We want a ready-to-fly-minus-battery FPV quadcopter in the 10-inch, 6S class, for pilots who fly long runs and also carry things. It should lift 2.5 kg besides the battery, strapped under the frame. The customer adds a pack of about 1.4 kg, up to 170 x 60 mm in plan, strapped on top, with an XT60 plug and 25.2 V when full. Fully loaded I want thrust of at least one and a half times the weight for 5 s at a stretch, and ten minutes of hover. Without the pack it should weigh under 1.3 kg, and with the propellers turning it has to fit in a 620 mm square. It flies on dry days, up to 40 °C.

People crash these. A pilot must be able to change a broken arm with hand tools, without soldering and without disturbing the electronics. They also buy spares everywhere, so keep to the usual fits: boards on M3 screws in a 30.5 mm square, a 19 mm wide camera with M2 threads in its sides, an SMA video antenna, and propellers for a 5 mm shaft with an M5 nut. The camera angle should set by hand anywhere from level to 35 degrees up. Control is on 900 MHz and video on 5.8 GHz, and it needs satellite positioning.

Plan for 20,000 a year at a middle price: not the cheapest, but nobody pays extra for looks. We make small metal and plastic parts and have our own board line. We don't stock carbon-fibre laminate and we don't wind coils, so work around both.

## Design

**What five kilograms asks of four rotors**

At the limits, 1.3 kg of craft, 1.4 kg of battery and 2.5 kg of payload make 5.2 kg, or 51 N. Each 10-inch rotor hovers at 12.8 N. Its ideal power is T^1.5/√(2ρA) = 129 W. At 60% overall efficiency the four take about 860 W, or 41 A from a low pack at 21 V.

At 25 N a rotor, 100 N in all, the four would take about 2,400 W. That is 114 A from a low pack, and a sagging one would overload the 120 A battery plug. So the flight controller allows 2,000 W for 10 s, or 95 A at 21 V, and 1,000 W steadily. A burst then gives 100 x (2,000/2,400)^(2/3) = 89 N, or 22 N a rotor. One rotor alone may reach 35 N in a hard roll, so every arm is made for that. With 89 N available, the payload sees about 1.7 g (43 N, or 50 N with margin). Without payload the battery sees about 3.4 g (46 N, or 60 N with margin).

**Room for the pack between the blades**

The battery stands on top and rises through the rotor plane, so it sets the motor spacing. On a 300 mm square, the corner of a 170 x 60 mm pack lies 136 mm from the nearest shaft, 9 mm outside the 127 mm tip radius. On a 280 mm square it would lie 123 mm away and be struck. A wider square would also clear, but with longer, softer arms. At 300 mm the swept square is 554 mm, with 46 mm between neighbouring tips.

A loose pack could slide 120 - √(127² - 65²) = 11 mm sideways or 65 - √(127² - 120²) = 23 mm lengthways and meet the blades. So it lies in a TPU tray with stops 8 mm high at its sides and ends, 0.5 mm off a full-size pack. The tray's 4 mm floor also lifts the pack off the top plate's button heads, and four of those heads sit in holes in the tray and keep it from shifting. With the craft on its side, the pack's 14 N bends the stops by about 1 mm, taking 50 MPa for the TPU, which leaves some 8 mm to the blade tips. Straps 20 mm wide have room between the stops, but aren't in the model yet.

**Arms that leave alone**

One X-shaped plate would have fewer pieces, but a crash would scrap it all. I use four separate arms between a bottom plate and a short clamp plate. Two M3 screws hold each arm, driven from below into press nuts in the clamp plate. The board screws stand in the clamp plate only, with their heads sunk 0.1 mm into its underside, so an arm slides out while the stack stays put. The mitred roots meet with 0.05 mm between them and place one another. At 35 N the outer screw sees 35 x (212 - 11)/(42 - 11) = 227 N, little for an M3.

**Stiffness without carbon**

Aluminium is as stiff as woven carbon laminate but heavier, so the metal must sit where it works. The arms are 7075-T6, 15 x 7 mm, with three pockets 10 mm wide and 5 mm deep from below. A pocketed section has 55 mm² and 229 mm⁴. A solid 5 mm arm would have 75 mm² and only 156 mm⁴. At 35 N the tip rises about 2 mm: 1.6 mm for a solid arm held at 50 mm radius, plus 0.3 mm for the pockets. Stress at the innermost pocket is 35 x 99/52 = 67 MPa. With about 0.15 kg at the tip the arm rings near 54 Hz, well under the 140 Hz or so of a loaded hover and the 140 x √(2.7/5.2) = 101 Hz of one without payload.

The bottom and clamp plates are 3 mm 6061-T6, soft enough to blank and to take press nuts. At 20,000 a year their dies are justified. The arms and the top plate are routed. The top plate only bridges eight standoffs and carries the pack and its socket, so it is 2.5 mm phenolic laminate, half the density of aluminium. With 60 N spread over the pack's 170 mm and a simple 94 mm span, the bending moment is 60/170 x 94²/8 = 390 N mm. The narrowest section, 15.6 mm of material, then sees about 24 MPa.

**Motors whose bells lift off**

We buy the wound stators, 32 x 14 mm at 730 rpm/V, along with magnets and bearings, and make the base, bell cap, ring and shaft. The torque constant is 60/(2π x 730) = 0.0131 N m/A. A burst gives each motor 500 W. At 80% efficiency that is 400 W at 11,300 rpm, or 0.34 N m, against 0.39 N m at 30 A. Torque rises with thrust, so 35 N needs 0.34 x 35/22 = 0.54 N m, against a 0.72 N m peak at 55 A. There is no reducer; the propeller sits on the bell.

The base is turned 7075. Two 5 x 11 x 5 mm bearings enter it from opposite ends against shoulders, 21.5 mm apart between centres. Their outer rings are tight and the shaft slides, so removing one screw at the lower end frees the bell. Under that screw's head an O-ring preloads the bearings. A circlip would be stiffer but wouldn't preload them. A washer picked for each motor, from 0.3 to 0.7 mm, keeps the O-ring's squeeze right. The magnets sit in a steel ring 1.5 mm thick, with 0.25 mm of air to the stator. Teeth under the bell cap space them, and putty inside the rim balances the bell.

**Propellers and their grip**

Three blades fit the thrust into the 10-inch disc. They are moulded in PA6-GF30, one mould for each hand. The bore is reamed to 5.02 mm and centres on the plain part of the shaft. A locknut at 2 N m clamps with about 2/(0.2 x 0.005) = 2,000 N, and twelve serrations in the cap grip the hub. The nut has a nylon insert because two of the four rotors turn against its thread.

**One board for four motors**

Separate controllers on the arms would cool well, but each arm would then carry battery leads. A single four-channel board in the middle needs only three wires to each motor, through one MR30 plug on the arm. The flight controller sits above it on the same 30.5 mm screws, in silicone grommets. Both boards come from our own line.

At the steady limit the speed controller loses an estimated 13 W and sheds about 0.6 W/K, so it runs some 22 K above the air. Soft pads lead most of that into the clamp plate and the arms, which lie in the downwash. The capacitor lies behind the board, bedded in silicone.

**Nose and tail in soft plastic**

The camera hangs between two TPU guards pushed over the front standoffs. M2 screws on wave washers squeeze the guards against its sides, and friction holds the angle. The plates stop it at 23 degrees down and 40 degrees up.

A TPU tail mount on the rear standoffs carries the SMA jack, the positioning module under open sky and the 900 MHz dipole, clear of the pack. The XT60 sits in the tail end of the top plate. Its 12 AWG leads run over the video transmitter, and the thin leads pass over a tongue of the bottom plate inside the tail mount. Only the video transmitter has a five-way plug, so its 12 V lead doesn't fit a 5 V module.

**Assembly and repair**

Motors are built and balanced separately. One arm is screwed between the plates, the other three slide home, and all screws are then tightened. Standoffs, transmitter, motors, boards, nose and tail follow, and the top plate with its battery plug closes the frame. The pack's tray is taped on over the screws' heads. Propellers go on last, after the electrical test. To change an arm, the pilot takes the payload off, parts one MR30 and draws two screws. Moving the motor to the new arm takes its four screws and a fresh cable tie. All six screws need new thread locker.

**Check against the brief**

- Swept size: met, 554 mm against 620 mm.
- Pack: met, 9 mm from the blade tips when centred and about 8 mm when it leans on the tray's stops.
- Mass: 0.58 kg of motors and propellers, 0.37 kg of arms and plates and 0.24 kg of all else, with 18 g of it in the pack's tray, make about 1.19 kg against 1.3 kg, before the legs and straps; to be weighed with them.
- Payload and thrust: 89 N against 51 N is 1.7 times the weight, for 10 s; to be tested on a stand. The steady limit gives only about 55 N, so a full load climbs slowly between bursts. That margin of 8% over the weight rests on a guessed efficiency: if the stand shows less, the steady limit must rise, and the motor plugs grow with it. The payload's straps still have to be drawn, clear of the transmitter's fan.
- Hover: 1.4 kg at 150 Wh/kg, 80% used, gives about 12 minutes; to be tested.
- Heat at 40 °C: to be tested.
- Camera: met, 40 degrees up against 35. The lens stands up to about 3 mm proud of the guards, most when it is level, and a wide lens sees the front blades. The guards must reach further forward, and we must ask the buyer whether blades may show in the picture.
- Arm change: met, with two screws and one plug, plus four screws and a cable tie if the motor is kept.
- Standard fits, 900 MHz, 5.8 GHz and positioning: met, with M3 board screws in a 30.5 mm square, a 19 mm camera on M2 screws, an SMA jack, a 5 mm shaft with an M5 nut, and all three modules aboard.
- No carbon and no winding: met.
- Price: not costed; to be settled before release.

Other weak spots are mine to own. The craft stands on its arm screws' heads, a base only 59 mm square, and a strapped payload takes the landing. It can tip and drive turning blades into the ground. A safe landing is therefore missed: before release the craft needs wide-set legs that clear the tallest payload we allow, bear a loaded landing and leave the arm screws free. The buyer has to say how tall a payload may be. Then the legs' spread and section have to be worked out and tried in drops, within the 0.11 kg that they share with the straps under the mass limit. A burst draws 95 A through a plug good for 120 A, and the MR30s run at their 15 A rating at the steady limit, so they need measuring at 40 °C and a larger type if they overheat. All thrust passes through the O-rings, which give about 0.1 mm at 35 N; their lasting set in a hot motor is still to be tested. There is no fuse or switch; pulling the battery plug isolates the craft, but it sits between the rear rotors, so the pilot must first stop the motors by radio. Unless they are shown to stop on a lost link too, a switch clear of the blades must be added. The model below still lacks the legs and all straps.

design.py (build123d, millimetres) builds the pieces and their assembly, and ends with product, the parts list, where each made piece names the folder of its shop programs. Its other words: bodies: what moves as one, the first standing still; joins: how the copies of a body hold; joints: a tree, each at 0 in the pose drawn; holds_by: the pair that keeps a setting, or hand, or load; stops: copies that meet at the end of a range; cables: drawn only; order: each copy with the way it comes from, and how far; show: about six seconds of the product at work; in_place: wound, tied or threaded where it sits; carries: the load of its use; yearly: how many are made in a year; spec: the ratings, loads, sizes and flows of such a product; drives: what moves each axis; tools: tool points with their payload; balances: it walks, flies, swims or balances; tolerances: datums, sizes and fits that matter, by piece. Part 1 of 2:

FILE: design.py
"""A 10-inch 6S FPV quadcopter. The nose points to -x, its left side is -y."""
import functools
import math

from build123d import *


# ---------------------------------------------------------------- frame
MOTOR_SPACING = 300
ARM_REACH = MOTOR_SPACING / math.sqrt(2)
ARM_W, ARM_T, PLATE_T, TOP_T = 15, 7, 3, 2.5
ARCH_R = 26
ROOT_TIP, ROOT_GAP = 5, 0.05  # each mitred root wedges between its neighbours, which place it
POCKETS, POCKET_FROM, POCKET_PITCH, POCKET_L, POCKET_W, POCKET_DEPTH = 3, 108, 28, 26, 10, 5  # lighten the arm from below
M2_HOLE, M25_HOLE, M3_HOLE = 2.2, 2.7, 3.2
STACK = 30.5  # 30.5 x 30.5 M3 stack pattern
STACK_R, OUTER_SCREW_R = STACK / math.sqrt(2), 42
INNER_SCREW_R = 11
ARM_SCREWS = (INNER_SCREW_R, OUTER_SCREW_R)  # with these two out, an arm slides from between the plates
STACK_HEAD, STACK_SINK, STACK_SCREW_L = 6.72, 0.1, 20  # ISO 10642 M3, sunk in the clamp plate's underside clear of the arms
LOBE_END, CLAMP_LOBE_END, CLAMP_HALF = 54, 49.5, 41
MOTOR_PCD, SHAFT_HOLE = 19, 9  # "19 x 19" motor pattern: four M3, 19 across each diagonal
NUT_HOLE, NUT_SHANK, NUT_D, NUT_H = 4.2, 2.5, 5.6, 1.5
POST_D, POST_H = 5, 30
POST_THREAD, POST_DRILL = 8, 10.5
FRONT_X, MID_X, REAR_X, POST_Y, REAR_Y = -85, 47, 106.5, 15, 11.5
POSTS = [(x, side * y) for x, y in ((FRONT_X, POST_Y), (-MID_X, POST_Y), (MID_X, POST_Y), (REAR_X, REAR_Y)) for side in (-1, 1)]
NOSE_X, DECK_END, TOP_END = -93.5, 110.5, 117.5
TONGUE_END, TONGUE_HALF = 136.5, 7  # floors the tail mount under its leads
BOTTOM_Z = 3  # it stands on the heads of its arm screws
ARM_Z = BOTTOM_Z + PLATE_T
CLAMP_Z = ARM_Z + ARM_T
CLAMP_TOP = CLAMP_Z + PLATE_T
TOP_Z = ARM_Z + POST_H
# Half of the arm's motor pad, from the motor's axis: x, y, corner radius
PAD = [(-45, ARM_W / 2, 60), (-14, 9, 6), (-8.5, 12.5, 4), (-1, 8.6, 4), (10.5, 13, 3.5), (16.8, 0, 3)]
# Windows of the top plate: from and to along the inner edge, from and to along the outer edge
WINDOW_IN, WINDOW_OUT, WINDOW_R = 2, 9, 1.1
WINDOWS = [(-76, -50, -71.5, -54), (-45.5, -20, -41, -15.5), (-15, 15, -10.5, 10.5), (20, 45.5, 15.5, 41)]
VENT_Y, VENTS, VENT_DOTS, VENT_DOT_D = 4.5, [(49.5, 56, 4), (68.5, 93, 3)], (60, 64.5), 2.2
PACK_L, PACK_W, PACK_PLAY = 170, 60, 1  # the largest battery
TRAY_T, STOP_H, STOP_T, TRAY_HOLE = 4, 8, 3.5, 6.2  # the floor is thicker than the screws' heads; the stops keep the battery out of the blades
TRAY_SPINE, TRAY_BAR, TRAY_END_L, TRAY_END_W = 5, 16, 12, 20

# ---------------------------------------------------------------- motor; heights from the top of the arm
BEARING_D, BEARING_BORE, BEARING_W = 11, 5, 5  # 685ZZ
BEARING_Z = (0.5, 22)
FOOT_D, FOOT_H, FOOT_W, SCALLOP_R = 27, 5.5, 7, 7.5
COLUMN_D, TUBE_D, TUBE_BORE = 15, 13.5, 9.5
STATOR_FLAT = 0.4  # turns the stator's tails to the gap between two feet
BASE_H = BEARING_Z[1] + BEARING_W
STATOR_D, STATOR_H, STATOR_Z, TEETH = 32, 14, 11.5, 12
YOKE_D, TOOTH_W, SHOE_T, SLOT_MOUTH = 17.4, 2.6, 1, 1.8
COIL_FROM, COIL_TO, COIL_BUILD, COIL_HEAD = 9, 14.3, (0.95, 2.2), (1.8, 2.8)
POLES, AIR_GAP, MAGNET_H, MAGNET_ARC = 14, 0.25, 15, 19
BELL_D, RING_Z, RING_H = 38, 9.5, 18.5
RING_WALL = 1.5  # carries half a pole's flux at about 1.65 T, under the steel's knee
RING_BORE = BELL_D - 2 * RING_WALL
BOND = 0.04  # play of a bonded seat, on its diameter
CAP_Z = RING_Z + RING_H
SPIGOT_H, CAP_BORE, CEILING = 2, 33, 2
COMB_H, NOTCH_ARC = 2, MAGNET_ARC + 0.4  # teeth under the spigot set the magnets' pitch
PUTTY_T, PUTTY_H, PUTTY_ARC = 1, 1.1, 25  # two dabs inside the bell's rim; the balancing machine gives their size and bearing for G2.5
SERRATIONS, SERRATION_DEPTH = 12, 0.4  # radial vees that grip the propeller's hub; its nut is tightened to 2 N m
SILL, SPOKE_TIP, SPOKE_TOP, SEAT_TOP, SEAT_D, CAP_EDGE = 1.5, 4.6, 5.8, 6.5, 15, 0.6
SPOKES, SPOKE_W, WINDOW_END_R = 6, 5, 3.25
HUB_BORE, HUB_PRESS = 5.5, 0.03
# Unbalance turns with the shaft, so the outer rings are tight (N6) and the shaft slides (g5): the bell comes off by hand.
JOURNAL_D, BEARING_SEAT, COLLAR_D = BEARING_BORE - 0.007, BEARING_D - 0.015, 6.8
SEAT_BAND = (-0.005, 0.006)  # under and over the seat's size: N6, so that the warm aluminium still grips the ring
# The O-ring, squeezed 20%, preloads the bearings. It is no wider than the washer, so that the thrust can't press it out over the rim.
# The gap is gauged on each motor and the washer picked from 0.3 to 0.7 in steps of 0.05, which keeps the squeeze within 10 to 28%.
WASHER_D, WASHER_T, ORING_CORD, ORING_ROOM = 7, 0.5, 1, 0.8
SHAFT_END = BEARING_Z[0] - WASHER_T - ORING_ROOM
SHAFT_TOP, SHAFT_THREAD, END_THREAD, END_DRILL = 50, 10.5, 7, 9  # M5 x 0.8 propeller thread
MAGNET_Z, PROP_Z = CAP_Z - SPIGOT_H - MAGNET_H, CAP_Z + SEAT_TOP

# ---------------------------------------------------------------- propeller, 10 x 5 inch
BLADES, PROP_HUB_D, PROP_HUB_H, PROP_BORE = 3, 16, 8, 5.02  # the bore is reamed, and centres on the plain part of the shaft
BLADE_Z, BLADE_LAND, DRAFT = 4.8, 0.5, 1
CORE_R, CORE_W, CORE_ARC, CORE_DEPTH = 5.3, 2, 60, 5.8  # pockets under the hub
# radius, chord, blade angle, sweep, thickness
BLADE = [(4.5, 12, 17, 0, 3.2), (14, 16, 22, 0.5, 3.2), (28, 20.2, 25.5, 0.1, 2.9), (45, 21.6, 23, 0, 2.5), (60, 20.2, 20, 0.8, 2.2), (75, 18.1, 17, 1.3, 1.9),
         (90, 15.5, 14.5, 1.4, 1.7), (105, 12.3, 12, 1.1, 1.4), (117, 9.2, 10.5, 0.4, 1.2), (124, 6.8, 9.5, -0.3, 1.1), (127, 4.6, 9, -1, 1)]
FOIL = [(0, 0), (0.05, 0.45), (0.15, 0.82), (0.33, 1), (0.6, 0.8), (0.82, 0.42), (1, 0)]  # share of the chord, share of the thickness
FOIL_BACK = 0.85
# name, bearing of the arm, hand (1: anticlockwise from above), bearing of the first blade, turn of the bell
ROTORS = [("rear right", 45, -1, 45, 15), ("front right", 135, 1, 17, 25), ("rear left", -45, 1, 77, 38), ("front left", -135, -1, 102, 10)]

# ---------------------------------------------------------------- leads along the arms
LEAD_D, LEAD_PITCH = 2.8, 2.9  # 16 AWG silicone wire
MR30_W, MR30_H, MR30_PITCH, MR30_HALF, MR30_COVER = 12, 5.4, 3.5, 6.25, 5.5
MR30_R, MR30_SIDE, MR30_SEAM, MR30_FLUTE = 70, 3.5, -2.75, 0.4
TIE_R, TIE_W, TIE_T, TIE_HEAD = 103, 2.5, 0.9, 4.5
POST_TIE_Z = 28.5  # holds the control antenna's lead to a standoff
SLEEVE_FROM, SLEEVE_L, SLEEVE_Z, SLEEVE_SLOPE, SLEEVE_WALL = 12.5, 21, 5.8, 6, 0.5

# ---------------------------------------------------------------- board stack
BOARD_T, BOARD_HOLE = 1.6, 4.1
ESC_L, ESC_W, ESC_R, FC_SIZE, FC_R = 44, 42, 4, 37.5, 3.5
TAB_END, TAB_HALF = 26.5, 12.6  # carries the battery pads
GROMMET_D, GROMMET_LOW, GROMMET_HIGH = 6, 3.2, 1.6  # as the nuts squeeze them
GROMMET_H = GROMMET_LOW + BOARD_T + GROMMET_HIGH
ESC_Z = CLAMP_TOP + NUT_H + GROMMET_LOW
FC_Z = ESC_Z + GROMMET_H
PHASE_X, PHASE_Y = (12.6, 7.6, 2.6), 19.3  # motor pads under the ESC
BATTERY_PAD, BATTERY_HOLE, BATTERY_D = (22.7, 8.4), 4, 4.4  # 12 AWG silicone wire
CAP_PAD, CAPACITOR_D, CAPACITOR_L, CAPACITOR_X = (24.5, 2.5), 12.5, 20, 27.5
CAPACITOR_Z = ESC_Z + BOARD_T + 0.3
GAP_PAD_L, GAP_PAD_W, GAP_PAD_X, GAP_PAD_Y = 22, 6, 15.3, 14  # soft pads lead the low sides' heat to the clamp plate and the arms
BED_X, BED_L, BED_W, BED_H = 35, 10, 9, 2.5  # silicone that keeps the capacitor's weight off its leads
SH_PITCH, SH_DEPTH, SH_H, SH_TONGUE, SH_TONGUE_H, SH_HEAD, SH_GRIP, SIGNAL_D = 1, 4.25, 2.9, 3, 1.9, 1.8, 0.04, 0.8  # JST SH
# Sockets: ways, x and y of the mouth, bearing of the mouth
ESC_SOCKET = (8, -21.4, 0, 180)
FC_SOCKETS = {"ESC": (8, -18.2, 1.5, 180), "camera": (3, -18.2, -8, 180), "receiver": (4, 7, -18.2, -90), "video": (5, 18.2, -6.5, 0), "GPS": (4, 18.2, 2, 0)}  # only the five-way has 12 V
BURST_WATTS, BURST_SECONDS, STEADY_WATTS = 2000, 10, 1000  # the flight controller's limits on what the ESC draws

# ---------------------------------------------------------------- nose
CAMERA_W, CAMERA_FRONT, CAMERA_BACK, LENS_D, LENS_L = 19, 2.5, 12, 14, 6.5  # 19 mm micro camera
PIVOT_X, PIVOT_Z, CAMERA_TILT = -91.5, 21, 20
TILT_MIN, TILT_MAX = -23, 40  # where the camera's back meets the top and the bottom plate
CAMERA_TAIL, CAMERA_PLUG_Z, CAMERA_SCREW_SINK, CAMERA_INSERT = 16, 6, 4.3, 4.5  # M2 brass inserts
WAVE_D, WAVE_T = 5, 0.5  # DIN 137 M2
GUARD_IN, GUARD_OUT, SHIELD_T, GUARD_BORE = 11.2, 18.4, 1.4, 4.9
# Side outlines of the camera guard, from the foot of its standoff: x, z, corner radius
GUARD = [(-8, 0, 1.5), (7, 0, 1.5), (7, 8.5, 2), (11.5, 12.5, 2), (8, 22, 3), (8, POST_H, 1.5), (-6, POST_H, 3), (-18.5, 10.5, 2)]
SHIELD = [(-8, 5, 2), (0.5, 5, 2), (10.3, 12.7, 2), (7, 22, 3), (7, POST_H - 1, 1.5), (-5.4, POST_H - 1, 3), (-16.8, 11, 1.5)]
GUARD_CORES = [[(-7.3, 2, 1), (-4.2, 2, 1), (-4.2, 9.3, 1), (-12.5, 12.5, 1), (-15.5, 10.5, 1)], [(4.2, 9.5, 0.8), (9.2, 13, 1), (6.6, 21, 0.8), (4.2, 21, 0.8)]]
GUARD_CORE_DEPTH = 5.5

# ---------------------------------------------------------------- rear deck and tail
VTX_X, VTX_L, VTX_W, VTX_HOLES, VTX_CASE, VTX_SINK = 76.5, 51, 30, 20, 6.4, 5.5  # 20 x 20 M2 pattern
VTX_PLUG_Y, VTX_PLUG_Z = -7.5, 10.8
# Elbow plugs of the coaxial leads: diameter and length of the nose, diameter and height of the body, diameter and reach of the crimp
MMCX, UFL = (2.4, 2.7, 3.5, 3.6, 2.2, 6), (1.5, 1, 2.2, 1.8, 1.4, 3.5)  # MMCX and U.FL
MMCX_X, MMCX_Y, MMCX_TURN, UFL_Y, UFL_TURN = -22.5, 3.8, 30, 6, 70  # both sockets face up
RX_X, RX_L, RX_W, RX_H = -35, 18, 11, 4.5
XT60_X, XT60_W, XT60_T, XT60_H, XT60_PINS, XT60_HOLES, XT60_FLANGE = 114.3, 15.6, 8.1, 16, 7.2, 20.5, 3.5  # XT60E-M
CUP_D, CUP_H, COVER_WALL = 4.4, 5, 0.8  # its solder cups and their cover
LEAN = 28
# The tail mount, from the middle between the feet of the rear standoffs
SMA_X, SMA_Z, SMA_HOLE, SMA_WALL, SMA_AF = 18.1, 18.2, 6.5, 2.5, 8  # SMA, 1/4-36
FLANGE_L, FLANGE_W, FLANGE_T, FLANGE_HOLES, SMA_TAIL = 16, 5.7, 1.7, 12.2, 9  # two-hole SMA flange, tapped M2
TAIL_FRONT, TAIL_BACK, TAIL_TOP, TAIL_END, TAIL_KEEL, TAIL_BELLY = 1.5, 14.3, 26.3, 42.3, -5.4, -2.7
TAIL_HALF, WEDGE_HALF, WELL_HALF, WELL_BACK, DECK_T, SLOPE_L = 14.6, (14.8, 11.2), 8.9, 12.5, 6.5, 23
COLLAR_OD, COLLAR_H, COLLAR_BORE = 8.4, 6, 4.85
GPS_W, GPS_H, GPS_AT, GPS_SINK, GPS_GRIP, GPS_WAY = 15, 4.6, 14.2, 3.5, 0.5, 5.5
FLUTES, FLUTE_W, FLUTE_DEPTH = [(13, -6.5, 17), (11.5, -12, 10)], 2.2, 0.7  # along the slope, under it, length
DIPOLE_X, DIPOLE_Z, DIPOLE_SPAN, DIPOLE_D = 36.7, -2.4, 144, 2.2
CLIP_BORE, CLIP_THROAT, CLIP_MOUTH = 1.9, 1.4, 2.8
ANTENNA_L, RADOME_D, RADOME_L, STALK_D = 165, 13, 17, 3.6
COAX_D, THIN_COAX_D = 1.6, 1.1


def polar(radius, angle):
    return radius * math.cos(math.radians(angle)), radius * math.sin(math.radians(angle))


def rounded(corners):
    """A face through corners (x, y, radius)."""
    with BuildSketch() as sketch:
        with BuildLine():
            FilletPolyline(*[c[:2] for c in corners], radius=[c[2] for c in corners], close=True)
        make_face()
    return sketch.sketch


def both_sides(half):
    """All corners of an outline from those of its +y half."""
    return half + [(x, -y, r) for x, y, r in reversed(half) if y]


def symmetric(half):
    """A face from the corners of its +y half."""
    return rounded(both_sides(half))


def lobe(end, radius):
    """The corners of a plate from the arch between two arms, round the end of its lobe on the +x +y arm."""
    along, across = end / math.sqrt(2), ARM_W / 2 / math.sqrt(2)
    return [(along - across, along + across, radius), (along + across, along - across, radius)]


def fore(corners):
    """The same corners on the nose's side."""
    return [(-x, y, r) for x, y, r in reversed(corners)]


CROTCH = ARM_W / math.sqrt(2)
NOSE = [(NOSE_X, 19.5, 5), (-78, 19.5, 4), (-74, 17, 4), (-54, 17, 4), (-50, 19.5, 4), (-19.5 - CROTCH, 19.5, 2.5)]
DECK = [(19.5 + CROTCH, 19.5, 2.5), (58, 19.5, 5), (65, 15, 5), (85, 15, 4), (90, 18.5, 3), (96, 16, 4), (DECK_END, 16, 3)]
TONGUE = [(DECK_END, TONGUE_HALF, 2.5), (TONGUE_END, TONGUE_HALF, 2)]
BOTTOM_OUTLINE = both_sides(NOSE + fore(lobe(LOBE_END, 4)) + [(0, CROTCH, ARCH_R)] + lobe(LOBE_END, 4) + DECK + TONGUE)
CLAMP_REAR = lobe(CLAMP_LOBE_END, 7) + [(21.5 + CROTCH, 21.5, 2.5), (CLAMP_HALF, 16, 3)]
CLAMP_OUTLINE = both_sides(fore(CLAMP_REAR) + [(0, CROTCH, ARCH_R)] + CLAMP_REAR)
ARM_HOLES = [polar(r, bearing) for r in ARM_SCREWS for _, bearing, *_ in ROTORS]
STACK_HOLES = [polar(STACK_R, bearing) for _, bearing, *_ in ROTORS]
POCKET_XS = [POCKET_FROM + POCKET_L / 2 + POCKET_PITCH * k for k in range(POCKETS)]
MOTOR_HOLES = [polar(MOTOR_PCD / 2, 45 + 90 * k) for k in range(4)]
VTX_SCREWS = [(VTX_X + i * VTX_HOLES / 2, j * VTX_HOLES / 2) for i in (-1, 1) for j in (-1, 1)]
XT60_SCREWS = [(XT60_X, side * XT60_HOLES / 2) for side in (-1, 1)]


# ================================================================ frame
def make_bottom_plate():
    with BuildPart() as plate:
        extrude(rounded(BOTTOM_OUTLINE), PLATE_T)
        with Locations(*ARM_HOLES, *POSTS):
            Hole(M3_HOLE / 2)
        with Locations(*VTX_SCREWS):
            Hole(M2_HOLE / 2)
    return plate.part


def make_clamp_plate():
    with BuildPart() as plate:
        extrude(rounded(CLAMP_OUTLINE), PLATE_T)
        with Locations(*ARM_HOLES):
            Hole(NUT_HOLE / 2)
        with Locations(*[Pos(x, y) * Rot(X=180) for x, y in STACK_HOLES]):
            CounterSinkHole(M3_HOLE / 2, STACK_HEAD / 2 + STACK_SINK, counter_sink_angle=90)
    return plate.part


def make_arm():
    arch = ARM_W / 2 + ARCH_R
    mitre = ROOT_GAP / math.sqrt(2)
    with BuildPart() as arm:
        root = [(ROOT_TIP, ROOT_TIP - mitre, 1), (arch / 2, arch / 2 - mitre, 0), (arch, ARM_W, 0), (arch, ARM_W / 2, 0)]
        extrude(symmetric(root + [(ARM_REACH + x, y, r) for x, y, r in PAD]), ARM_T)
        with Locations((arch, arch), (arch, -arch)):
            Hole(ARCH_R)
        with Locations(*[(r, 0) for r in ARM_SCREWS], *[(ARM_REACH + x, y) for x, y in MOTOR_HOLES]):
            Hole(M3_HOLE / 2)
        with Locations((ARM_REACH, 0)):
            Hole(SHAFT_HOLE / 2)
        with BuildSketch():
            with Locations(*[(x, 0) for x in POCKET_XS]):
                SlotOverall(POCKET_L, POCKET_W)
        extrude(amount=POCKET_DEPTH, mode=Mode.SUBTRACT)
    return arm.part


def make_top_plate():
    ear = [(FRONT_X + 3, 10.5, 2), (FRONT_X - 4, 11.5, 3), (FRONT_X - 4, 19, 3.5), (FRONT_X + 3, 19, 3), (FRONT_X + 8, 16, 3)]
    front_boss = [(-MID_X - 6, 16, 3), (-MID_X - 2.5, 18.8, 3), (-MID_X + 2.5, 18.8, 3), (-MID_X + 7, 14.8, 3)]
    rear_boss = [(MID_X - 7, 14.8, 3), (MID_X - 2.5, 18.8, 3), (MID_X + 2.5, 18.8, 3), (MID_X + 9.5, 12, 5)]
    notch_y, notch_x = XT60_W / 2 + 0.25, XT60_X - XT60_T / 2 - 0.25
    fork = [(94, 12, 5), (99.5, 15.2, 4), (TOP_END, 15.2, 1.5), (TOP_END, notch_y, 0.5), (notch_x, notch_y, 1.3)]
    with BuildPart() as plate:
        extrude(symmetric(ear + front_boss + rear_boss + fork), TOP_T)
        for side in (-1, 1):
            for a, b, c, d in WINDOWS:
                corners = [(a, WINDOW_IN), (b, WINDOW_IN), (d, WINDOW_OUT), (c, WINDOW_OUT)]
                extrude(rounded([(x, side * y, WINDOW_R) for x, y in corners]), TOP_T, dir=(0, 0, 1), mode=Mode.SUBTRACT)
        extrude(symmetric([(REAR_X - 2, 7, WINDOW_R), (REAR_X + 1.9, 3, 2)]), TOP_T, dir=(0, 0, 1), mode=Mode.SUBTRACT)
        with BuildSketch():
            for start, end, width in VENTS:
                with Locations(*[((start + end) / 2, side * VENT_Y) for side in (-1, 1)]):
                    SlotOverall(end - start, width)
        extrude(amount=TOP_T, mode=Mode.SUBTRACT)
        with Locations(*[(x, side * VENT_Y) for x in VENT_DOTS for side in (-1, 1)]):
            Hole(VENT_DOT_D / 2)
        with Locations(*POSTS):
            Hole(M3_HOLE / 2)
        with Locations(*XT60_SCREWS):
            Hole(M25_HOLE / 2)
    return plate.part


def make_pack_tray():
    """Blocks under and round the battery, with its room cut out of them; four screw heads of the top plate sit in the holes."""
    length, width = PACK_L + PACK_PLAY, PACK_W + PACK_PLAY
    end_x = (length - TRAY_END_L) / 2 + STOP_T
    blocks = [(0, PACK_L, TRAY_SPINE)]
    for side in (-1, 1):
        blocks += [(side * MID_X, TRAY_BAR, width + 2 * STOP_T), (side * end_x, TRAY_END_L, TRAY_END_W)]
    with BuildPart() as tray:
        for x, block_l, block_w in blocks:
            with BuildSketch():
                with Locations((x, 0)):
                    RectangleRounded(block_l, block_w, 2)
            extrude(amount=TRAY_T + STOP_H, taper=DRAFT)
        with BuildSketch(Plane.XY.offset(TRAY_T)):
            Rectangle(length, width)
        extrude(amount=2 * STOP_H, taper=-DRAFT, mode=Mode.SUBTRACT)
        with Locations(*POSTS[2:6]):
            Hole(TRAY_HOLE / 2)
    return tray.part


def turned(profile):
    """The half section of a round piece through (diameter, z), standing in the XZ plane."""
    with BuildSketch(Plane.XZ) as sketch:
        Polygon(*[(d / 2, z) for d, z in profile], align=None)
    return sketch.sketch


def tapped_end(thread, drill):
    """(diameter, depth) of a blind M3 hole, from the drill's point to the countersunk mouth."""
    return [(0, drill + 0.75), (2.5, drill), (2.5, thread), (3, thread), (3, 0.15), (3.3, 0)]


def make_standoff():
    end = tapped_end(POST_THREAD, POST_DRILL) + [(POST_D - 0.6, 0), (POST_D, 0.3)]
    with BuildPart() as standoff:
        revolve(turned(end + [(d, POST_H - z) for d, z in reversed(end)]), Axis.Z)
    return standoff.part


def make_press_nut():
    with BuildPart() as nut:
        shank = NUT_HOLE + 0.04
        revolve(turned([(3, -NUT_SHANK), (shank - 0.4, -NUT_SHANK), (shank, 0.3 - NUT_SHANK), (shank, 0), (NUT_D, 0), (NUT_D, NUT_H - 0.3), (NUT_D - 0.6, NUT_H), (3, NUT_H)]), Axis.Z)
    return nut.part


# ================================================================ motor
def scallop(reach):
    """The gap between two feet of the motor base, along +x."""
    nose = FOOT_W / math.sqrt(2)
    return [(nose, 0, SCALLOP_R), (reach, nose - reach, 0), (reach, reach - nose, 0)]


def base_profiles():
    """(diameter, z) of the bore from the top down, and of the outside from the foot up."""
    low, high = BEARING_Z[0] + BEARING_W, BEARING_Z[1]
    inside = [(BEARING_SEAT + 0.6, BASE_H), (BEARING_SEAT, BASE_H - 0.3), (BEARING_SEAT, high), (TUBE_BORE, high), (TUBE_BORE, low), (BEARING_SEAT, low), (BEARING_SEAT, 0.3), (BEARING_SEAT + 0.6, 0)]
    outside = [(FOOT_D - 0.6, 0), (FOOT_D, 0.3), (FOOT_D, FOOT_H - 1), (FOOT_D - 2, FOOT_H), (COLUMN_D, FOOT_H), (COLUMN_D, STATOR_Z),
               (TUBE_D - BOND, STATOR_Z), (TUBE_D - BOND, BASE_H - 0.3), (TUBE_D - BOND - 0.6, BASE_H)]
    return inside, outside


def make_motor_base():
    inside, outside = base_profiles()
    with BuildPart() as base:
        revolve(turned(inside + outside), Axis.Z)
        for k in range(4):
            extrude(Rot(Z=90 * k) * rounded(scallop(FOOT_D)), FOOT_H, dir=(0, 0, 1), mode=Mode.SUBTRACT)
        with Locations(*MOTOR_HOLES):
            Hole(3 / 2)
        with Locations(((TUBE_D - BOND) / 2 - STATOR_FLAT, 0, STATOR_Z)):
            Box(TUBE_D, TUBE_D, BASE_H, align=(Align.MIN, Align.CENTER, Align.MIN), mode=Mode.SUBTRACT)
    return base.part


def make_stator_core():
    with BuildPart() as core:
        with BuildSketch():
            Circle(STATOR_D / 2)
            Circle(STATOR_D / 2 - SHOE_T, mode=Mode.SUBTRACT)
            with PolarLocations(STATOR_D / 2, TEETH, start_angle=180 / TEETH):
                Rectangle(4 * SHOE_T, SLOT_MOUTH, mode=Mode.SUBTRACT)
            with PolarLocations(YOKE_D / 2 - 1, TEETH):
                Rectangle((STATOR_D - YOKE_D + SHOE_T) / 2, TOOTH_W, align=(Align.MIN, Align.CENTER))
            Circle(YOKE_D / 2)
            Circle(TUBE_D / 2, mode=Mode.SUBTRACT)
            with Locations((TUBE_D / 2 - STATOR_FLAT, 0)):
                Rectangle(2 * STATOR_FLAT, TUBE_D / 2, align=(Align.MIN, Align.CENTER))
        extrude(amount=STATOR_H)
    return core.part


def make_winding():
    """One coil round each tooth, the crossover ring under them, and the three tails."""
    with BuildPart() as coil:
        for radius, build, head in zip((COIL_FROM, COIL_TO), COIL_BUILD, COIL_HEAD):
            with BuildSketch(Plane.YZ.offset(radius)):
                with Locations((0, STATOR_H / 2)):
                    RectangleRounded(TOOTH_W + 2 * build, STATOR_H + 2 * head, TOOTH_W / 2 + build - 0.3)
        loft(ruled=True)
        Box(STATOR_D, TOOTH_W, STATOR_H, align=(Align.MIN, Align.CENTER, Align.MIN), mode=Mode.SUBTRACT)
    tail_z = SLEEVE_Z - STATOR_Z
    with BuildPart() as winding:
        with PolarLocations(0, TEETH):
            add(coil.part)
        revolve(turned([(18.6, -3.2), (22.4, -3.2), (22.4, -1.4), (18.6, -1.4)]), Axis.Z)
        with Locations(*[(-10, k * LEAD_PITCH, tail_z - 0.7) for k in (-1, 0, 1)]):
            Box(1.2, 1.4, -tail_z - 1.8, align=(Align.CENTER, Align.CENTER, Align.MIN))
            Box(SLEEVE_FROM - 10, 1.4, 1.4, align=(Align.MAX, Align.CENTER, Align.MIN))
    return winding.part


def make_bell_cap():
    """Its origin lies in the face that meets the flux ring."""
    spigot, skirt = RING_BORE - BOND, SPIGOT_H + COMB_H
    profile = [(HUB_BORE, CEILING + 0.2), (HUB_BORE + 0.4, CEILING), (CAP_BORE, CEILING), (CAP_BORE, -skirt), (spigot - 0.6, -skirt), (spigot, 0.3 - skirt), (spigot, 0),
               (BELL_D, 0), (BELL_D, SPOKE_TIP - CAP_EDGE), (BELL_D - 2 * CAP_EDGE, SPOKE_TIP), (SEAT_D + 1, SPOKE_TOP), (SEAT_D, SEAT_TOP), (HUB_BORE, SEAT_TOP)]
    with BuildPart() as cap:
        revolve(turned(profile), Axis.Z)
        for k in range(SPOKES):
            extrude(Pos(Z=SILL) * Rot(Z=360 / SPOKES * k) * rounded(bell_window(BELL_D)), SEAT_TOP, dir=(0, 0, 1), mode=Mode.SUBTRACT)
        with BuildSketch(Plane.XY.offset(-SPIGOT_H)):
            with PolarLocations(0, POLES, start_angle=MAGNET_ARC / 2):
                Polygon(*[polar(r, side * NOTCH_ARC / 2) for r, side in ((CAP_BORE / 2 - 1, -1), (BELL_D / 2, -1), (BELL_D / 2, 1), (CAP_BORE / 2 - 1, 1))], align=None)
        extrude(amount=-COMB_H, mode=Mode.SUBTRACT)
        with BuildSketch(*[Plane.YZ.rotated((0, 0, 360 / SERRATIONS * k)) for k in range(SERRATIONS)]):
            Polygon((0, SEAT_TOP - SERRATION_DEPTH), (2 * SERRATION_DEPTH, SEAT_TOP + SERRATION_DEPTH), (-2 * SERRATION_DEPTH, SEAT_TOP + SERRATION_DEPTH), align=None)
        extrude(amount=SEAT_D, mode=Mode.SUBTRACT)
    return cap.part


def bell_window(reach):
    """The opening between two spokes, along +x."""
    half = math.radians(180 / SPOKES)
    nose = SPOKE_W / 2 / math.sin(half)
    return [(nose, 0, WINDOW_END_R), (reach, (nose - reach) * math.tan(half), 0), (reach, (reach - nose) * math.tan(half), 0)]


def make_flux_ring():
    with BuildPart() as ring:
        revolve(turned([(RING_BORE, 0.3), (RING_BORE + 0.6, 0), (BELL_D - 0.6, 0), (BELL_D, 0.3), (BELL_D, RING_H), (RING_BORE + 0.4, RING_H), (RING_BORE, RING_H - 0.2)]), Axis.Z)
    return ring.part


def make_magnet():
    inner, outer = STATOR_D + 2 * AIR_GAP, RING_BORE - BOND
    with BuildPart() as magnet:
        revolve(turned([(inner, 0), (outer, 0), (outer, MAGNET_H), (inner, MAGNET_H)]), Axis.Z, MAGNET_ARC)
    return magnet.part


def make_putty():
    inner = RING_BORE - 2 * PUTTY_T
    with BuildPart() as putty:
        revolve(turned([(RING_BORE, -PUTTY_H), (RING_BORE, 0), (inner, 0), (inner, -PUTTY_H / 2)]), Axis.Z, PUTTY_ARC)
    return putty.part


def shaft_outline():
    """(diameter, z) from the lower end to the tip; z is measured from the top of the arm."""
    seat, ceiling = HUB_BORE + HUB_PRESS, CAP_Z + CEILING
    return [(JOURNAL_D - 0.6, SHAFT_END), (JOURNAL_D, SHAFT_END + 0.3), (JOURNAL_D, BASE_H), (COLLAR_D, BASE_H), (COLLAR_D, ceiling), (seat, ceiling),
            (seat, PROP_Z - 0.7), (5, PROP_Z - 0.2), (5, SHAFT_TOP - 0.6), (3.8, SHAFT_TOP)]


def make_shaft():
    with BuildPart() as shaft:
        revolve(turned([(d, SHAFT_END + z) for d, z in tapped_end(END_THREAD, END_DRILL)] + shaft_outline() + [(0, SHAFT_TOP)]), Axis.Z)
    return shaft.part


def make_tube(bore, outside, length):
    with BuildPart() as tube:
        with BuildSketch():
            Circle(outside / 2)
            Circle(bore / 2, mode=Mode.SUBTRACT)
        extrude(amount=length)
    return tube.part


def make_o_ring():
    with BuildPart() as ring:
        Torus((BEARING_BORE + ORING_CORD) / 2, ORING_CORD / 2)
    return ring.part


def make_screw(d, length, head_d, head_h, key, button=False):
    """A socket screw, its origin under the head."""
    with BuildPart() as screw:
        with BuildSketch(Plane.XZ):
            with BuildLine():
                rim, crown = ((head_d / 2, 0.15 * head_h), (0.2 * head_d, head_h)) if button else ((head_d / 2, 0.9 * head_h), (head_d / 2 - 0.1 * head_h, head_h))
                Polyline(crown, (0, head_h), (0, -length), (0.38 * d, -length), (d / 2, 0.12 * d - length), (d / 2, 0), (head_d / 2, 0), rim)
                RadiusArc(rim, crown, -0.6 * head_d) if button else Line(rim, crown)
            make_face()
        revolve(axis=Axis.Z)
        with BuildSketch(Plane.XY.offset(head_h)):
            RegularPolygon(key / 2, 6, major_radius=False)
        extrude(amount=-0.55 * head_h, mode=Mode.SUBTRACT)
    return screw.part


def make_stack_screw():
    """Countersunk; its origin lies in the face of its head."""
    with BuildPart() as screw:
        revolve(turned([(0, 0), (STACK_HEAD, 0), (3, (3 - STACK_HEAD) / 2), (3, 0.3 - STACK_SCREW_L), (2.4, -STACK_SCREW_L), (0, -STACK_SCREW_L)]), Axis.Z)
        with BuildSketch():
            RegularPolygon(1, 6, major_radius=False)
        extrude(amount=-1.1, mode=Mode.SUBTRACT)
    return screw.part


def make_pan_screw(d, length, head_d, head_h):
    """Cross-recessed, its origin under the head."""
    with BuildPart() as screw:
        revolve(turned([(0, -length), (0.76 * d, -length), (d, 0.12 * d - length), (d, 0), (head_d, 0), (head_d, 0.45 * head_h), (0.6 * head_d, head_h), (0, head_h)]), Axis.Z)
        with BuildSketch(Plane.XY.offset(head_h)):
            for turn in (0, 90):
                Rectangle(d, 0.25 * d, rotation=turn)
        extrude(amount=-0.6 * head_h, mode=Mode.SUBTRACT)
    return screw.part


def make_nut(d, flats, height):
    with BuildPart() as nut:
        with BuildSketch():
            RegularPolygon(flats / 2, 6, major_radius=False)
        extrude(amount=height)
        revolve(turned([(d, 0), (flats, 0), (1.2 * flats, 0.06 * flats), (1.2 * flats, height - 0.06 * flats), (flats, height), (d, height)]), Axis.Z, mode=Mode.INTERSECT)
    return nut.part


def make_prop_nut():
    with BuildPart() as nut:
        add(make_nut(5, 8, 5))
        revolve(turned([(5, 0), (10.5, 0), (10.5, 0.7), (7.8, 1.7), (7.8, 6.3), (7.2, 6.8), (6.8, 6.8), (6.8, 5), (5, 5)]), Axis.Z)
    return nut.part


# ================================================================ propeller
def chord_point(row, share, lift=0.0):
    """A point over the chord line of a blade row; share 0 is the leading edge, which faces +y."""
    radius, chord, angle, sweep, _ = row
    y, z = polar(chord * (0.5 - share), angle)
    return Vector(radius, sweep + y, BLADE_Z + z + lift)


def blade_section(row):
    body = row[4] - BLADE_LAND
    back = [chord_point(row, s, BLADE_LAND / 2 + FOIL_BACK * body * t) for s, t in FOIL]
    face = [chord_point(row, s, -BLADE_LAND / 2 - (1 - FOIL_BACK) * body * t) for s, t in FOIL]
    shares = [s for s, _ in FOIL]
    return Face(Wire([Edge.make_spline(back, parameters=shares), Edge.make_line(back[-1], face[-1]), Edge.make_spline(face, parameters=shares), Edge.make_line(face[0], back[0])]))


def hub_pockets():
    with BuildPart() as pockets:
        with BuildSketch():
            with BuildLine() as arc:
                CenterArc((0, 0), CORE_R, -CORE_ARC / 2, CORE_ARC)
            SlotArc(arc.edge(), CORE_W, mode=Mode.REPLACE)
        extrude(amount=CORE_DEPTH, taper=DRAFT, dir=(0, 0, 1))
    return [Rot(Z=360 / BLADES * k) * pockets.part for k in range(BLADES)]


@functools.cache
def make_propeller_ccw(bore=PROP_BORE):
    slope = 2 * math.tan(math.radians(DRAFT))
    with BuildPart() as blade:
        loft([blade_section(row) for row in BLADE])
    with BuildPart() as propeller:
        revolve(turned([(0, 0), (PROP_HUB_D - slope * BLADE_Z, 0), (PROP_HUB_D, BLADE_Z), (PROP_HUB_D - slope * (PROP_HUB_H - BLADE_Z), PROP_HUB_H), (0, PROP_HUB_H)]), Axis.Z)
        with PolarLocations(0, BLADES):
            add(blade.part)
        add(hub_pockets(), mode=Mode.SUBTRACT)
        if bore:
            Hole(bore / 2)
    return propeller.part


def make_propeller_cw():
    with BuildPart() as propeller:
        add(mirror(make_propeller_ccw(), Plane.XZ, mode=Mode.PRIVATE))
    return propeller.part


# ================================================================ leads along the arms
def make_mr30(male):
    """One part of a keyed three-pin plug; the origin is the middle of the mated pair."""
    seam = Plane.YZ.offset(MR30_SEAM)
    with BuildPart() as half:
        with BuildSketch(seam):
            RectangleRounded(MR30_W, MR30_H, 1.6)
            with GridLocations(MR30_PITCH, MR30_H, 2, 2):
                Circle(MR30_FLUTE, mode=Mode.SUBTRACT)
        extrude(amount=(MR30_HALF if male else -MR30_HALF) - MR30_SEAM)
        with BuildSketch(seam):
            Polygon((-5.2, -1.9), (5.2, -1.9), (5.2, 0.9), (4.2, 1.9), (-5.2, 1.9), align=None)
        extrude(amount=4, mode=Mode.SUBTRACT if male else Mode.ADD)
    return half.part


def make_mr30_cover():
    with BuildPart() as cover:
        with BuildSketch(Plane.YZ):
            RectangleRounded(MR30_W, MR30_H, 1.6)
        extrude(amount=MR30_COVER)
        chamfer(cover.edges().group_by(Axis.X)[-1], 0.5)
        with BuildSketch(Plane.YZ):
            with GridLocations(MR30_PITCH, 0, 3, 1):
                Circle(LEAD_D / 2 + 0.1)
        extrude(amount=MR30_COVER, mode=Mode.SUBTRACT)
    return cover.part


def make_cable_tie():
    """Drawn tight round an arm and its three leads, with its head beside the lower +y edge."""
    half, top = ARM_W / 2, ARM_T + LEAD_PITCH
    with BuildPart() as tie:
        with BuildSketch(Plane.YZ):
            loop = Polygon((-half, 0), (half, 0), (half, ARM_T), (3.6, top), (-3.6, top), (-half, ARM_T), align=None)
            offset(amount=TIE_T)
            add(loop, mode=Mode.SUBTRACT)
        extrude(amount=TIE_W / 2, both=True)
        with Locations((0, half + TIE_T, -0.3)):
            Box(TIE_HEAD, TIE_HEAD - TIE_T, TIE_HEAD - TIE_T, align=(Align.CENTER, Align.MIN, Align.CENTER))
        with Locations((0, half, -0.5)):
            Box(TIE_HEAD, TIE_T + 0.1, 2.6, align=(Align.CENTER, Align.MIN, Align.CENTER))
    return tie.part


def make_post_tie():
    """Drawn tight round a standoff and the lead on its -y side, with its head toward -x."""
    post, lead = POST_D / 2, THIN_COAX_D / 2
    with BuildPart() as tie:
        with BuildSketch():
            for grow, mode in ((TIE_T, Mode.ADD), (0, Mode.SUBTRACT)):
                slant = math.degrees(math.asin((post - lead) / (post + lead)))
                (a, b), (c, e) = polar(post + grow, -slant), polar(lead + grow, -slant)
                Circle(post + grow, mode=mode)
                Polygon((a, b), (-a, b), (-c, e - post - lead), (c, e - post - lead), align=None, mode=mode)
                with Locations((0, -post - lead)):
                    Circle(lead + grow, mode=mode)
        extrude(amount=TIE_W / 2, both=True)
        with Locations((-post - TIE_T / 2, 0)):
            Box(TIE_HEAD - TIE_T, TIE_HEAD - TIE_T, TIE_HEAD, align=(Align.MAX, Align.CENTER, Align.CENTER))
    return tie.part


def make_sleeve():
    with BuildPart() as sleeve:
        with BuildSketch(Plane.YZ):
            SlotCenterToCenter(2 * LEAD_PITCH, LEAD_D + 2 * SLEEVE_WALL)
            SlotCenterToCenter(2 * LEAD_PITCH, LEAD_D, mode=Mode.SUBTRACT)
        extrude(amount=-SLEEVE_L)
    return sleeve.part


# ================================================================ board stack
def make_esc():
    with BuildPart() as board:
        x, y = ESC_L / 2, ESC_W / 2
        extrude(symmetric([(-x, y, ESC_R), (x, y, ESC_R), (x, TAB_HALF, 1), (TAB_END, TAB_HALF, 1.5)]), BOARD_T, dir=(0, 0, 1))
        with Locations(*STACK_HOLES):
            Hole(BOARD_HOLE / 2)
        with Locations(*[(BATTERY_PAD[0], side * BATTERY_PAD[1]) for side in (-1, 1)]):
            Hole(BATTERY_HOLE / 2)
    return board.part


def make_flight_controller():
    with BuildPart() as board:
        with BuildSketch():
            RectangleRounded(FC_SIZE, FC_SIZE, FC_R)
        extrude(amount=BOARD_T)
        with Locations(*STACK_HOLES):
            Hole(BOARD_HOLE / 2)
    return board.part


def make_grommet():
    neck = [(GROMMET_D, GROMMET_LOW), (BOARD_HOLE, GROMMET_LOW), (BOARD_HOLE, GROMMET_LOW + BOARD_T), (GROMMET_D, GROMMET_LOW + BOARD_T)]
    with BuildPart() as grommet:
        revolve(turned([(3.1, 0), (GROMMET_D - 1, 0), (GROMMET_D, 0.5), *neck, (GROMMET_D, GROMMET_H - 0.5), (GROMMET_D - 1, GROMMET_H), (3.1, GROMMET_H)]), Axis.Z)
    return grommet.part


def make_capacitor():
    """It lies along +x, its leads on the ESC's top face."""
    with BuildPart() as capacitor:
        with BuildSketch(Plane.YZ):
            Circle(CAPACITOR_D / 2)
        extrude(amount=CAPACITOR_L)
        fillet(capacitor.edges().filter_by(GeomType.CIRCLE), 0.8)
        with BuildSketch(Plane.YZ):
            with GridLocations(2 * CAP_PAD[1], 0, 2, 1):
                Circle(0.3)
        extrude(amount=CAP_PAD[0] - 1 - CAPACITOR_X)
    return capacitor.part


def make_capacitor_bed():
    with BuildPart() as bed:
        with BuildSketch(Plane.YZ):
            Rectangle(BED_W, BED_H, align=(Align.CENTER, Align.MIN))
            with Locations((0, CAPACITOR_Z - CLAMP_TOP)):
                Circle(CAPACITOR_D / 2, mode=Mode.SUBTRACT)
        extrude(amount=BED_L / 2, both=True)
    return bed.part


def make_gap_pad():
    """As squeezed under the ESC, where it flows round the chips."""
    with BuildPart() as pad:
        Box(GAP_PAD_L, GAP_PAD_W, ESC_Z - CLAMP_TOP, align=(Align.CENTER, Align.CENTER, Align.MIN))
    return pad.part


def sh_tongue(ways, grip=0):
    """The keyed section of a JST SH plug, across x."""
    half, h = ((ways + 1) * SH_PITCH + grip) / 2, (SH_TONGUE_H + grip) / 2
    return Plane.YZ * rounded([(-half, -h, 0), (half, -h, 0), (half, h - 0.5, 0), (half - 0.5, h, 0), (0.5 - half, h, 0), (-half, h - 0.5, 0)])


def make_sh_socket(ways):
    """Its origin is the middle of its mouth, which faces +x."""
    with BuildPart() as socket:
        Box(SH_DEPTH, (ways + 2) * SH_PITCH, SH_H, align=(Align.MAX, Align.CENTER, Align.CENTER))
        extrude(sh_tongue(ways), SH_TONGUE, dir=(-1, 0, 0), mode=Mode.SUBTRACT)
    return socket.part


def make_sh_plug(ways):
    with BuildPart() as plug:
        Box(SH_HEAD, (ways + 2) * SH_PITCH, SH_H - 0.3, align=(Align.MIN, Align.CENTER, Align.CENTER))
        extrude(sh_tongue(ways, SH_GRIP), SH_TONGUE, dir=(-1, 0, 0))
    return plug.part


# ================================================================ nose
CAMERA_MOUTH = Pos(CAMERA_TAIL, 0, CAMERA_PLUG_Z)
GUARD_PIVOT = (PIVOT_X - FRONT_X, PIVOT_Z - ARM_Z)


def make_camera():
    """Its origin lies on the tilt axis; it looks along -x."""
    with BuildPart() as camera:
        with BuildSketch(Plane.YZ.offset(-CAMERA_FRONT)):
            RectangleRounded(CAMERA_W, CAMERA_W, 0.8)
        extrude(amount=CAMERA_FRONT + CAMERA_BACK)
        with Locations((CAMERA_BACK, 0, CAMERA_W / 2)):  # houses the socket
            Box(CAMERA_TAIL - CAMERA_BACK, 10, 7, align=(Align.MIN, Align.CENTER, Align.MAX))
        lens = [(0, 0), (LENS_D - 2, 0), (LENS_D - 2, 2), (LENS_D, 2.5), (LENS_D, LENS_L - 0.5), (LENS_D - 1, LENS_L), (10, LENS_L), (10, LENS_L - 1.5), (0, LENS_L - 1.5)]
        revolve(Pos(X=-CAMERA_FRONT) * Rot(Y=-90) * turned(lens), Axis.X)
        with BuildSketch(Plane.XZ.offset(CAMERA_W / 2), Plane.XZ.reverse().offset(CAMERA_W / 2)):
            Circle(2 / 2)
        extrude(amount=-CAMERA_INSERT, mode=Mode.SUBTRACT)
        extrude(CAMERA_MOUTH * sh_tongue(3), SH_TONGUE, dir=(-1, 0, 0), mode=Mode.SUBTRACT)
    return camera.part


def make_lens():
    with BuildPart() as lens:
        with BuildSketch(Plane.XZ):
            with BuildLine():
                Polyline((0, 1.4), (0, 0), (5, 0), (5, 0.3))
                TangentArc((0, 1.4), (5, 0.3), tangent=(1, 0))
            make_face()
        revolve(axis=Axis.Z)
    return lens.part


def guard_bore():
    """Two core pins meet in the middle, where the guard grips its standoff."""
    mouth = GUARD_BORE + POST_H * math.tan(math.radians(0.6))
    return turned([(0, 0), (mouth, 0), (GUARD_BORE, POST_H / 2), (mouth, POST_H), (0, POST_H)])


def guard_pockets():
    inner = Plane.XZ.offset(GUARD_IN - POST_Y)
    with BuildPart() as pockets:
        for corners in GUARD_CORES:
            extrude(inner * rounded(corners), GUARD_CORE_DEPTH, dir=(0, -1, 0), taper=DRAFT)
    return pockets.solids()


@functools.cache
def make_left_guard():
    """Its origin is the foot of the standoff."""
    inner, outer = (Plane.XZ.offset(y - POST_Y) for y in (GUARD_IN, GUARD_OUT))
    with BuildPart() as guard:
        extrude(inner * rounded(GUARD), GUARD_OUT - GUARD_IN, dir=(0, -1, 0), taper=DRAFT)
        extrude(outer * rounded(SHIELD), SHIELD_T, dir=(0, -1, 0), taper=20)
        with BuildSketch(inner):
            with Locations(GUARD_PIVOT):
                Circle(4.5)
        extrude(amount=CAMERA_W / 2 - GUARD_IN, taper=DRAFT)
        with Locations(outer.offset(SHIELD_T)):
            with Locations(GUARD_PIVOT):
                CounterBoreHole(M2_HOLE / 2, WAVE_D / 2 + 0.15, CAMERA_SCREW_SINK)
            with Locations((-0.5, 16.5, 2.2)):
                Sphere(3, mode=Mode.SUBTRACT)
        add(guard_pockets(), mode=Mode.SUBTRACT)
        revolve(guard_bore(), Axis.Z, mode=Mode.SUBTRACT)
    return guard.part


def make_right_guard():
    with BuildPart() as guard:
        add(mirror(make_left_guard(), Plane.XZ, mode=Mode.PRIVATE))
    return guard.part


# ================================================================ rear deck and tail
VTX_MOUTH = Pos(-VTX_L / 2, VTX_PLUG_Y, VTX_PLUG_Z) * Rot(Z=180)
VTX_AERIAL = Pos(MMCX_X, MMCX_Y, VTX_CASE + BOARD_T + VTX_SINK) * Rot(Z=MMCX_TURN)
RX_AERIAL = Pos(0, UFL_Y, RX_H) * Rot(Z=UFL_TURN)
RX_MOUTH = Pos(0, -RX_L / 2, RX_H / 2) * Rot(Z=-90)
SLOPE = Pos(SMA_X, 0, SMA_Z) * Rot(Y=LEAN)  # x runs down the tail mount's slope, z along the antenna


def make_vtx_case():
    with BuildPart() as case:
        with BuildSketch():
            RectangleRounded(VTX_L, VTX_W, 1.5)
        extrude(amount=VTX_CASE)
        with GridLocations(VTX_HOLES, VTX_HOLES, 2, 2):
            Hole(2 / 2)
        with BuildSketch(Plane.XZ.offset(VTX_W / 2)):
            with Locations((-16.5, VTX_CASE / 2), (0, VTX_CASE / 2)):
                SlotOverall(7, 2.8)
            with Locations((23, VTX_CASE / 2 - 1)):
                Circle(0.9)
        extrude(amount=-1, mode=Mode.SUBTRACT)
    return case.part


def make_elbow_plug(nose_d, nose, body_d, body_h, crimp_d, reach):
    """It is pushed down into its socket; the lead leaves along +x."""
    tight = nose_d + 0.01
    with BuildPart() as plug:
        revolve(turned([(0, -nose), (tight - 0.6, -nose), (tight, 0.3 - nose), (tight, 0), (body_d, 0), (body_d, body_h), (0, body_h)]), Axis.Z)
        with BuildSketch(Plane.YZ):
            with Locations((0, body_h / 2)):
                Circle(crimp_d / 2)
        extrude(amount=reach)
    return plug.part


def make_vtx_button():
    with BuildPart() as button:
        with BuildSketch(Plane.XZ):
            SlotOverall(7, 2.8)
        extrude(amount=1.3)
    return button.part


def make_vtx_board():
    with BuildPart() as board:
        with BuildSketch():
            RectangleRounded(VTX_L, VTX_W, 1.5)
        extrude(amount=BOARD_T)
    return board.part


def make_vtx_sink():
    """The finned lid with its fan well; its origin is that of the case."""
    floor, top = VTX_CASE + BOARD_T, VTX_CASE + BOARD_T + VTX_SINK
    with BuildPart() as sink:
        with BuildSketch(Plane.XY.offset(floor)):
            RectangleRounded(VTX_L, VTX_W, 1.5)
        extrude(amount=VTX_SINK)
        with BuildSketch(Plane.XY.offset(top)):
            with Locations((-10, 0)):
                Circle(10)
                Circle(4, mode=Mode.SUBTRACT)
            with Locations((14, 0)):
                with GridLocations(0, 3, 1, 9):
                    Rectangle(24, 1.6)
        extrude(amount=-3.5, mode=Mode.SUBTRACT)
        extrude(VTX_MOUTH * sh_tongue(5), SH_TONGUE, dir=(1, 0, 0), mode=Mode.SUBTRACT)
        with Locations(VTX_AERIAL):
            Hole(MMCX[0] / 2, MMCX[1])
    return sink.part


def make_receiver():
    with BuildPart() as receiver:
        with BuildSketch(Plane.XZ):
            with Locations((0, RX_H / 2)):
                RectangleRounded(RX_W, RX_H, 1.2)
        extrude(amount=RX_L / 2, both=True)
        extrude(RX_MOUTH * sh_tongue(4), SH_TONGUE, dir=(0, 1, 0), mode=Mode.SUBTRACT)
        with Locations(RX_AERIAL):
            Hole(UFL[0] / 2, UFL[1])
    return receiver.part

def make_xt60():
    """Its origin lies in the face of its flange that meets the top plate."""
    def keyed(wall):
        x, y = XT60_T / 2 - wall, XT60_W / 2 - wall
        return rounded([(-x, -y, 0.9), (x, -y, 0.9), (x, y - 2.5, 0.5), (x - 2.5, y, 0.5), (2.5 - x, y, 0.5), (-x, y - 2.5, 0.5)])
    with BuildPart() as plug:
        extrude(Pos(Z=TOP_T) * keyed(0), XT60_H, dir=(0, 0, -1))
        with BuildSketch():
            SlotCenterToCenter(XT60_HOLES, 6.5, rotation=90)
            with GridLocations(0, XT60_HOLES, 1, 2):
                Circle(2.5 / 2, mode=Mode.SUBTRACT)
        extrude(amount=-XT60_FLANGE)
        extrude(Pos(Z=TOP_T) * keyed(0.7), 8, dir=(0, 0, -1), mode=Mode.SUBTRACT)
        with GridLocations(0, XT60_PINS, 1, 2):
            Hole(3.5 / 2)
    return plug.part


def make_xt60_pin():
    bottom = TOP_T - XT60_H
    with BuildPart() as pin:
        revolve(turned([(0, bottom - CUP_H), (CUP_D, bottom - CUP_H), (CUP_D, bottom), (3.5, bottom), (3.5, TOP_T - 1.2), (2.5, TOP_T - 0.5), (0, TOP_T - 0.5)]), Axis.Z)
    return pin.part


def make_xt60_cover():
    """A cell for each solder cup, with a rib between them; the leads come in from -x. Its origin is that of the plug."""
    cell, top = CUP_D + 0.2, Plane.XY.offset(TOP_T - XT60_H)
    front, back = -XT60_T / 2, cell / 2 + COVER_WALL
    with BuildPart() as cover:
        with BuildSketch(top):
            with Locations(((front + back) / 2, 0)):
                RectangleRounded(back - front, XT60_PINS + cell + 2 * COVER_WALL, 0.5)
        extrude(amount=-CUP_H - 0.2 - COVER_WALL)
        with BuildSketch(top):
            with Locations(*[(front, side * XT60_PINS / 2) for side in (-1, 1)]):
                SlotCenterToCenter(XT60_T, cell)
        extrude(amount=-CUP_H - 0.2, mode=Mode.SUBTRACT)
    return cover.part


def on_slope(along, above=0.0):
    """x and z of a point of the tail mount."""
    point = (SLOPE * Pos(along, 0, above)).position
    return point.X, point.Z


def tail_side():
    """The side outline of the tail mount, from its top front corner."""
    step = DECK_END - REAR_X + 0.3
    return [(TAIL_FRONT, TAIL_TOP), (TAIL_FRONT + 0.4, 0), (step, 0), (step + 0.1, TAIL_BELLY), (18, TAIL_BELLY), (23.5, TAIL_KEEL), (TAIL_END, TAIL_KEEL),
            (TAIL_END - 0.2, -0.5), on_slope(SLOPE_L), on_slope((TAIL_BACK - SMA_X) / math.cos(math.radians(LEAN))), (TAIL_BACK - 0.2, TAIL_TOP)]


def tail_hollow():
    """The XT60's well and the room under the slope, open below and to the front."""
    def ceiling(x):
        return x, SMA_Z - (x - SMA_X) * math.tan(math.radians(LEAN)) - DECK_T / math.cos(math.radians(LEAN))
    side = [(-1, TAIL_KEEL), (TAIL_END - 2.5, TAIL_KEEL), ceiling(TAIL_END - 2.7), ceiling(WELL_BACK), (WELL_BACK - 0.3, TAIL_TOP), (-1, TAIL_TOP)]
    with BuildPart() as hollow:
        with BuildSketch(Plane.XY.offset(TAIL_KEEL)):
            Rectangle(3 * TAIL_END, 2 * WELL_HALF)
        extrude(amount=TAIL_TOP - TAIL_KEEL, taper=DRAFT)
        extrude(Plane.XZ * rounded([(*p, 0) for p in side]), TAIL_HALF, both=True, mode=Mode.INTERSECT)
    return hollow.part


def gps_pocket():
    """The pocket in the slope; its upper wall stands upright, so that it leaves the mould."""
    ramp, seat = GPS_SINK * math.tan(math.radians(LEAN + DRAFT)), GPS_W - GPS_GRIP
    with BuildPart() as pocket:
        with BuildSketch(Plane(SLOPE * Pos(GPS_AT, 0, -GPS_SINK))):
            RectangleRounded(seat, seat, 1)
        with BuildSketch(Plane(SLOPE * Pos(GPS_AT - ramp / 2, 0, 0))):
            RectangleRounded(seat + ramp, seat + 0.12, 1)
        loft(ruled=True)
    return pocket.part


def gps_way():
    """The way for the module's wires."""
    with BuildPart() as way:
        with BuildSketch(Plane(SLOPE * Pos(GPS_AT - 3, 0, -GPS_SINK))):
            SlotOverall(GPS_WAY + 1, 4, rotation=90)
        extrude(amount=(DECK_T - GPS_SINK) / math.cos(math.radians(LEAN)), dir=(0, 0, -1))
    return way.part


def sma_seat():
    """The slot under the slope for the jack's flange. The well's wall stays between it and the battery plug, and ends in a land."""
    ramp = (DECK_T - SMA_WALL) * math.tan(math.radians(LEAN + DRAFT))
    width, length, land = FLANGE_W + 0.4, FLANGE_L + 0.2, SMA_WALL + FLANGE_T + 0.5
    with BuildPart() as seat:
        with BuildSketch(Plane(SLOPE * Pos(0, 0, -SMA_WALL))):
            Rectangle(width, length)
        with BuildSketch(Plane(SLOPE * Pos(ramp / 2, 0, -DECK_T))):
            Rectangle(width + ramp, length + 0.15)
        loft(ruled=True)
        with BuildSketch(Plane(SLOPE * Pos(-width / 2, 0, -land))):
            Rectangle(width, length - 0.2)
        extrude(amount=land - DECK_T, taper=-DRAFT)
    return seat.part


def side_cuts(beyond=0.0):
    """The flutes and the dipole's clip on the left side."""
    flank = Plane((0, -WEDGE_HALF[0], TAIL_KEEL), x_dir=(1, 0, 0), z_dir=(0, TAIL_KEEL - TAIL_TOP, WEDGE_HALF[0] - WEDGE_HALF[1]))
    with BuildPart() as cuts:
        for along, under, length in FLUTES:
            x, z = on_slope(along, under)
            with BuildSketch(flank.offset(-FLUTE_DEPTH)):
                with Locations((x, z - TAIL_KEEL)):
                    SlotOverall(length, FLUTE_W, rotation=-LEAN)
            extrude(amount=FLUTE_DEPTH + 3 + beyond, dir=(0, -1, 0))
        with BuildSketch(Plane.XZ.offset(WELL_HALF - 1)):
            with Locations((DIPOLE_X, DIPOLE_Z)):
                Circle(CLIP_BORE / 2)
                jaw = [(CLIP_THROAT / 2, 0), (CLIP_THROAT / 2, -CLIP_THROAT), (CLIP_MOUTH / 2, TAIL_KEEL - DIPOLE_Z)]
                Polygon(*[(-x, z) for x, z in jaw], *reversed(jaw), align=None)
        extrude(amount=8 + beyond)
    return cuts.part


@functools.cache
def make_tail_mount():
    with BuildPart() as mount:
        with BuildSketch(Plane.XY.offset(TAIL_KEEL)) as column:
            Rectangle(2 * TAIL_BACK, 2 * TAIL_HALF)
            fillet(column.vertices().group_by(Axis.X)[-1], 6)
        extrude(amount=TAIL_TOP - TAIL_KEEL, taper=DRAFT)
        for z, half in zip((TAIL_KEEL, TAIL_TOP), WEDGE_HALF):
            with BuildSketch(Plane.XY.offset(z)):
                Polygon((8, -half), (TAIL_END + 1, -half), (TAIL_END + 1, half), (8, half), align=None)
        loft(ruled=True)
        extrude(Plane.XZ * rounded([(*p, 0) for p in tail_side()]), TAIL_HALF + 1, both=True, mode=Mode.INTERSECT)
        add(tail_hollow(), mode=Mode.SUBTRACT)
        with BuildSketch(Plane.XY.offset(POST_H - COLLAR_H)):
            with GridLocations(0, 2 * REAR_Y, 1, 2):
                Circle(COLLAR_OD / 2)
        extrude(amount=COLLAR_H, taper=DRAFT)
        with GridLocations(0, 2 * REAR_Y, 1, 2):
            Hole(COLLAR_BORE / 2)
        add([gps_pocket(), gps_way(), sma_seat(), side_cuts(), mirror(side_cuts(), Plane.XZ, mode=Mode.PRIVATE)], mode=Mode.SUBTRACT)
        with Locations(SLOPE):
            Hole(SMA_HOLE / 2, SMA_WALL)
            with GridLocations(0, FLANGE_HOLES, 1, 2):
                Hole(M2_HOLE / 2, SMA_WALL)
    return mount.part
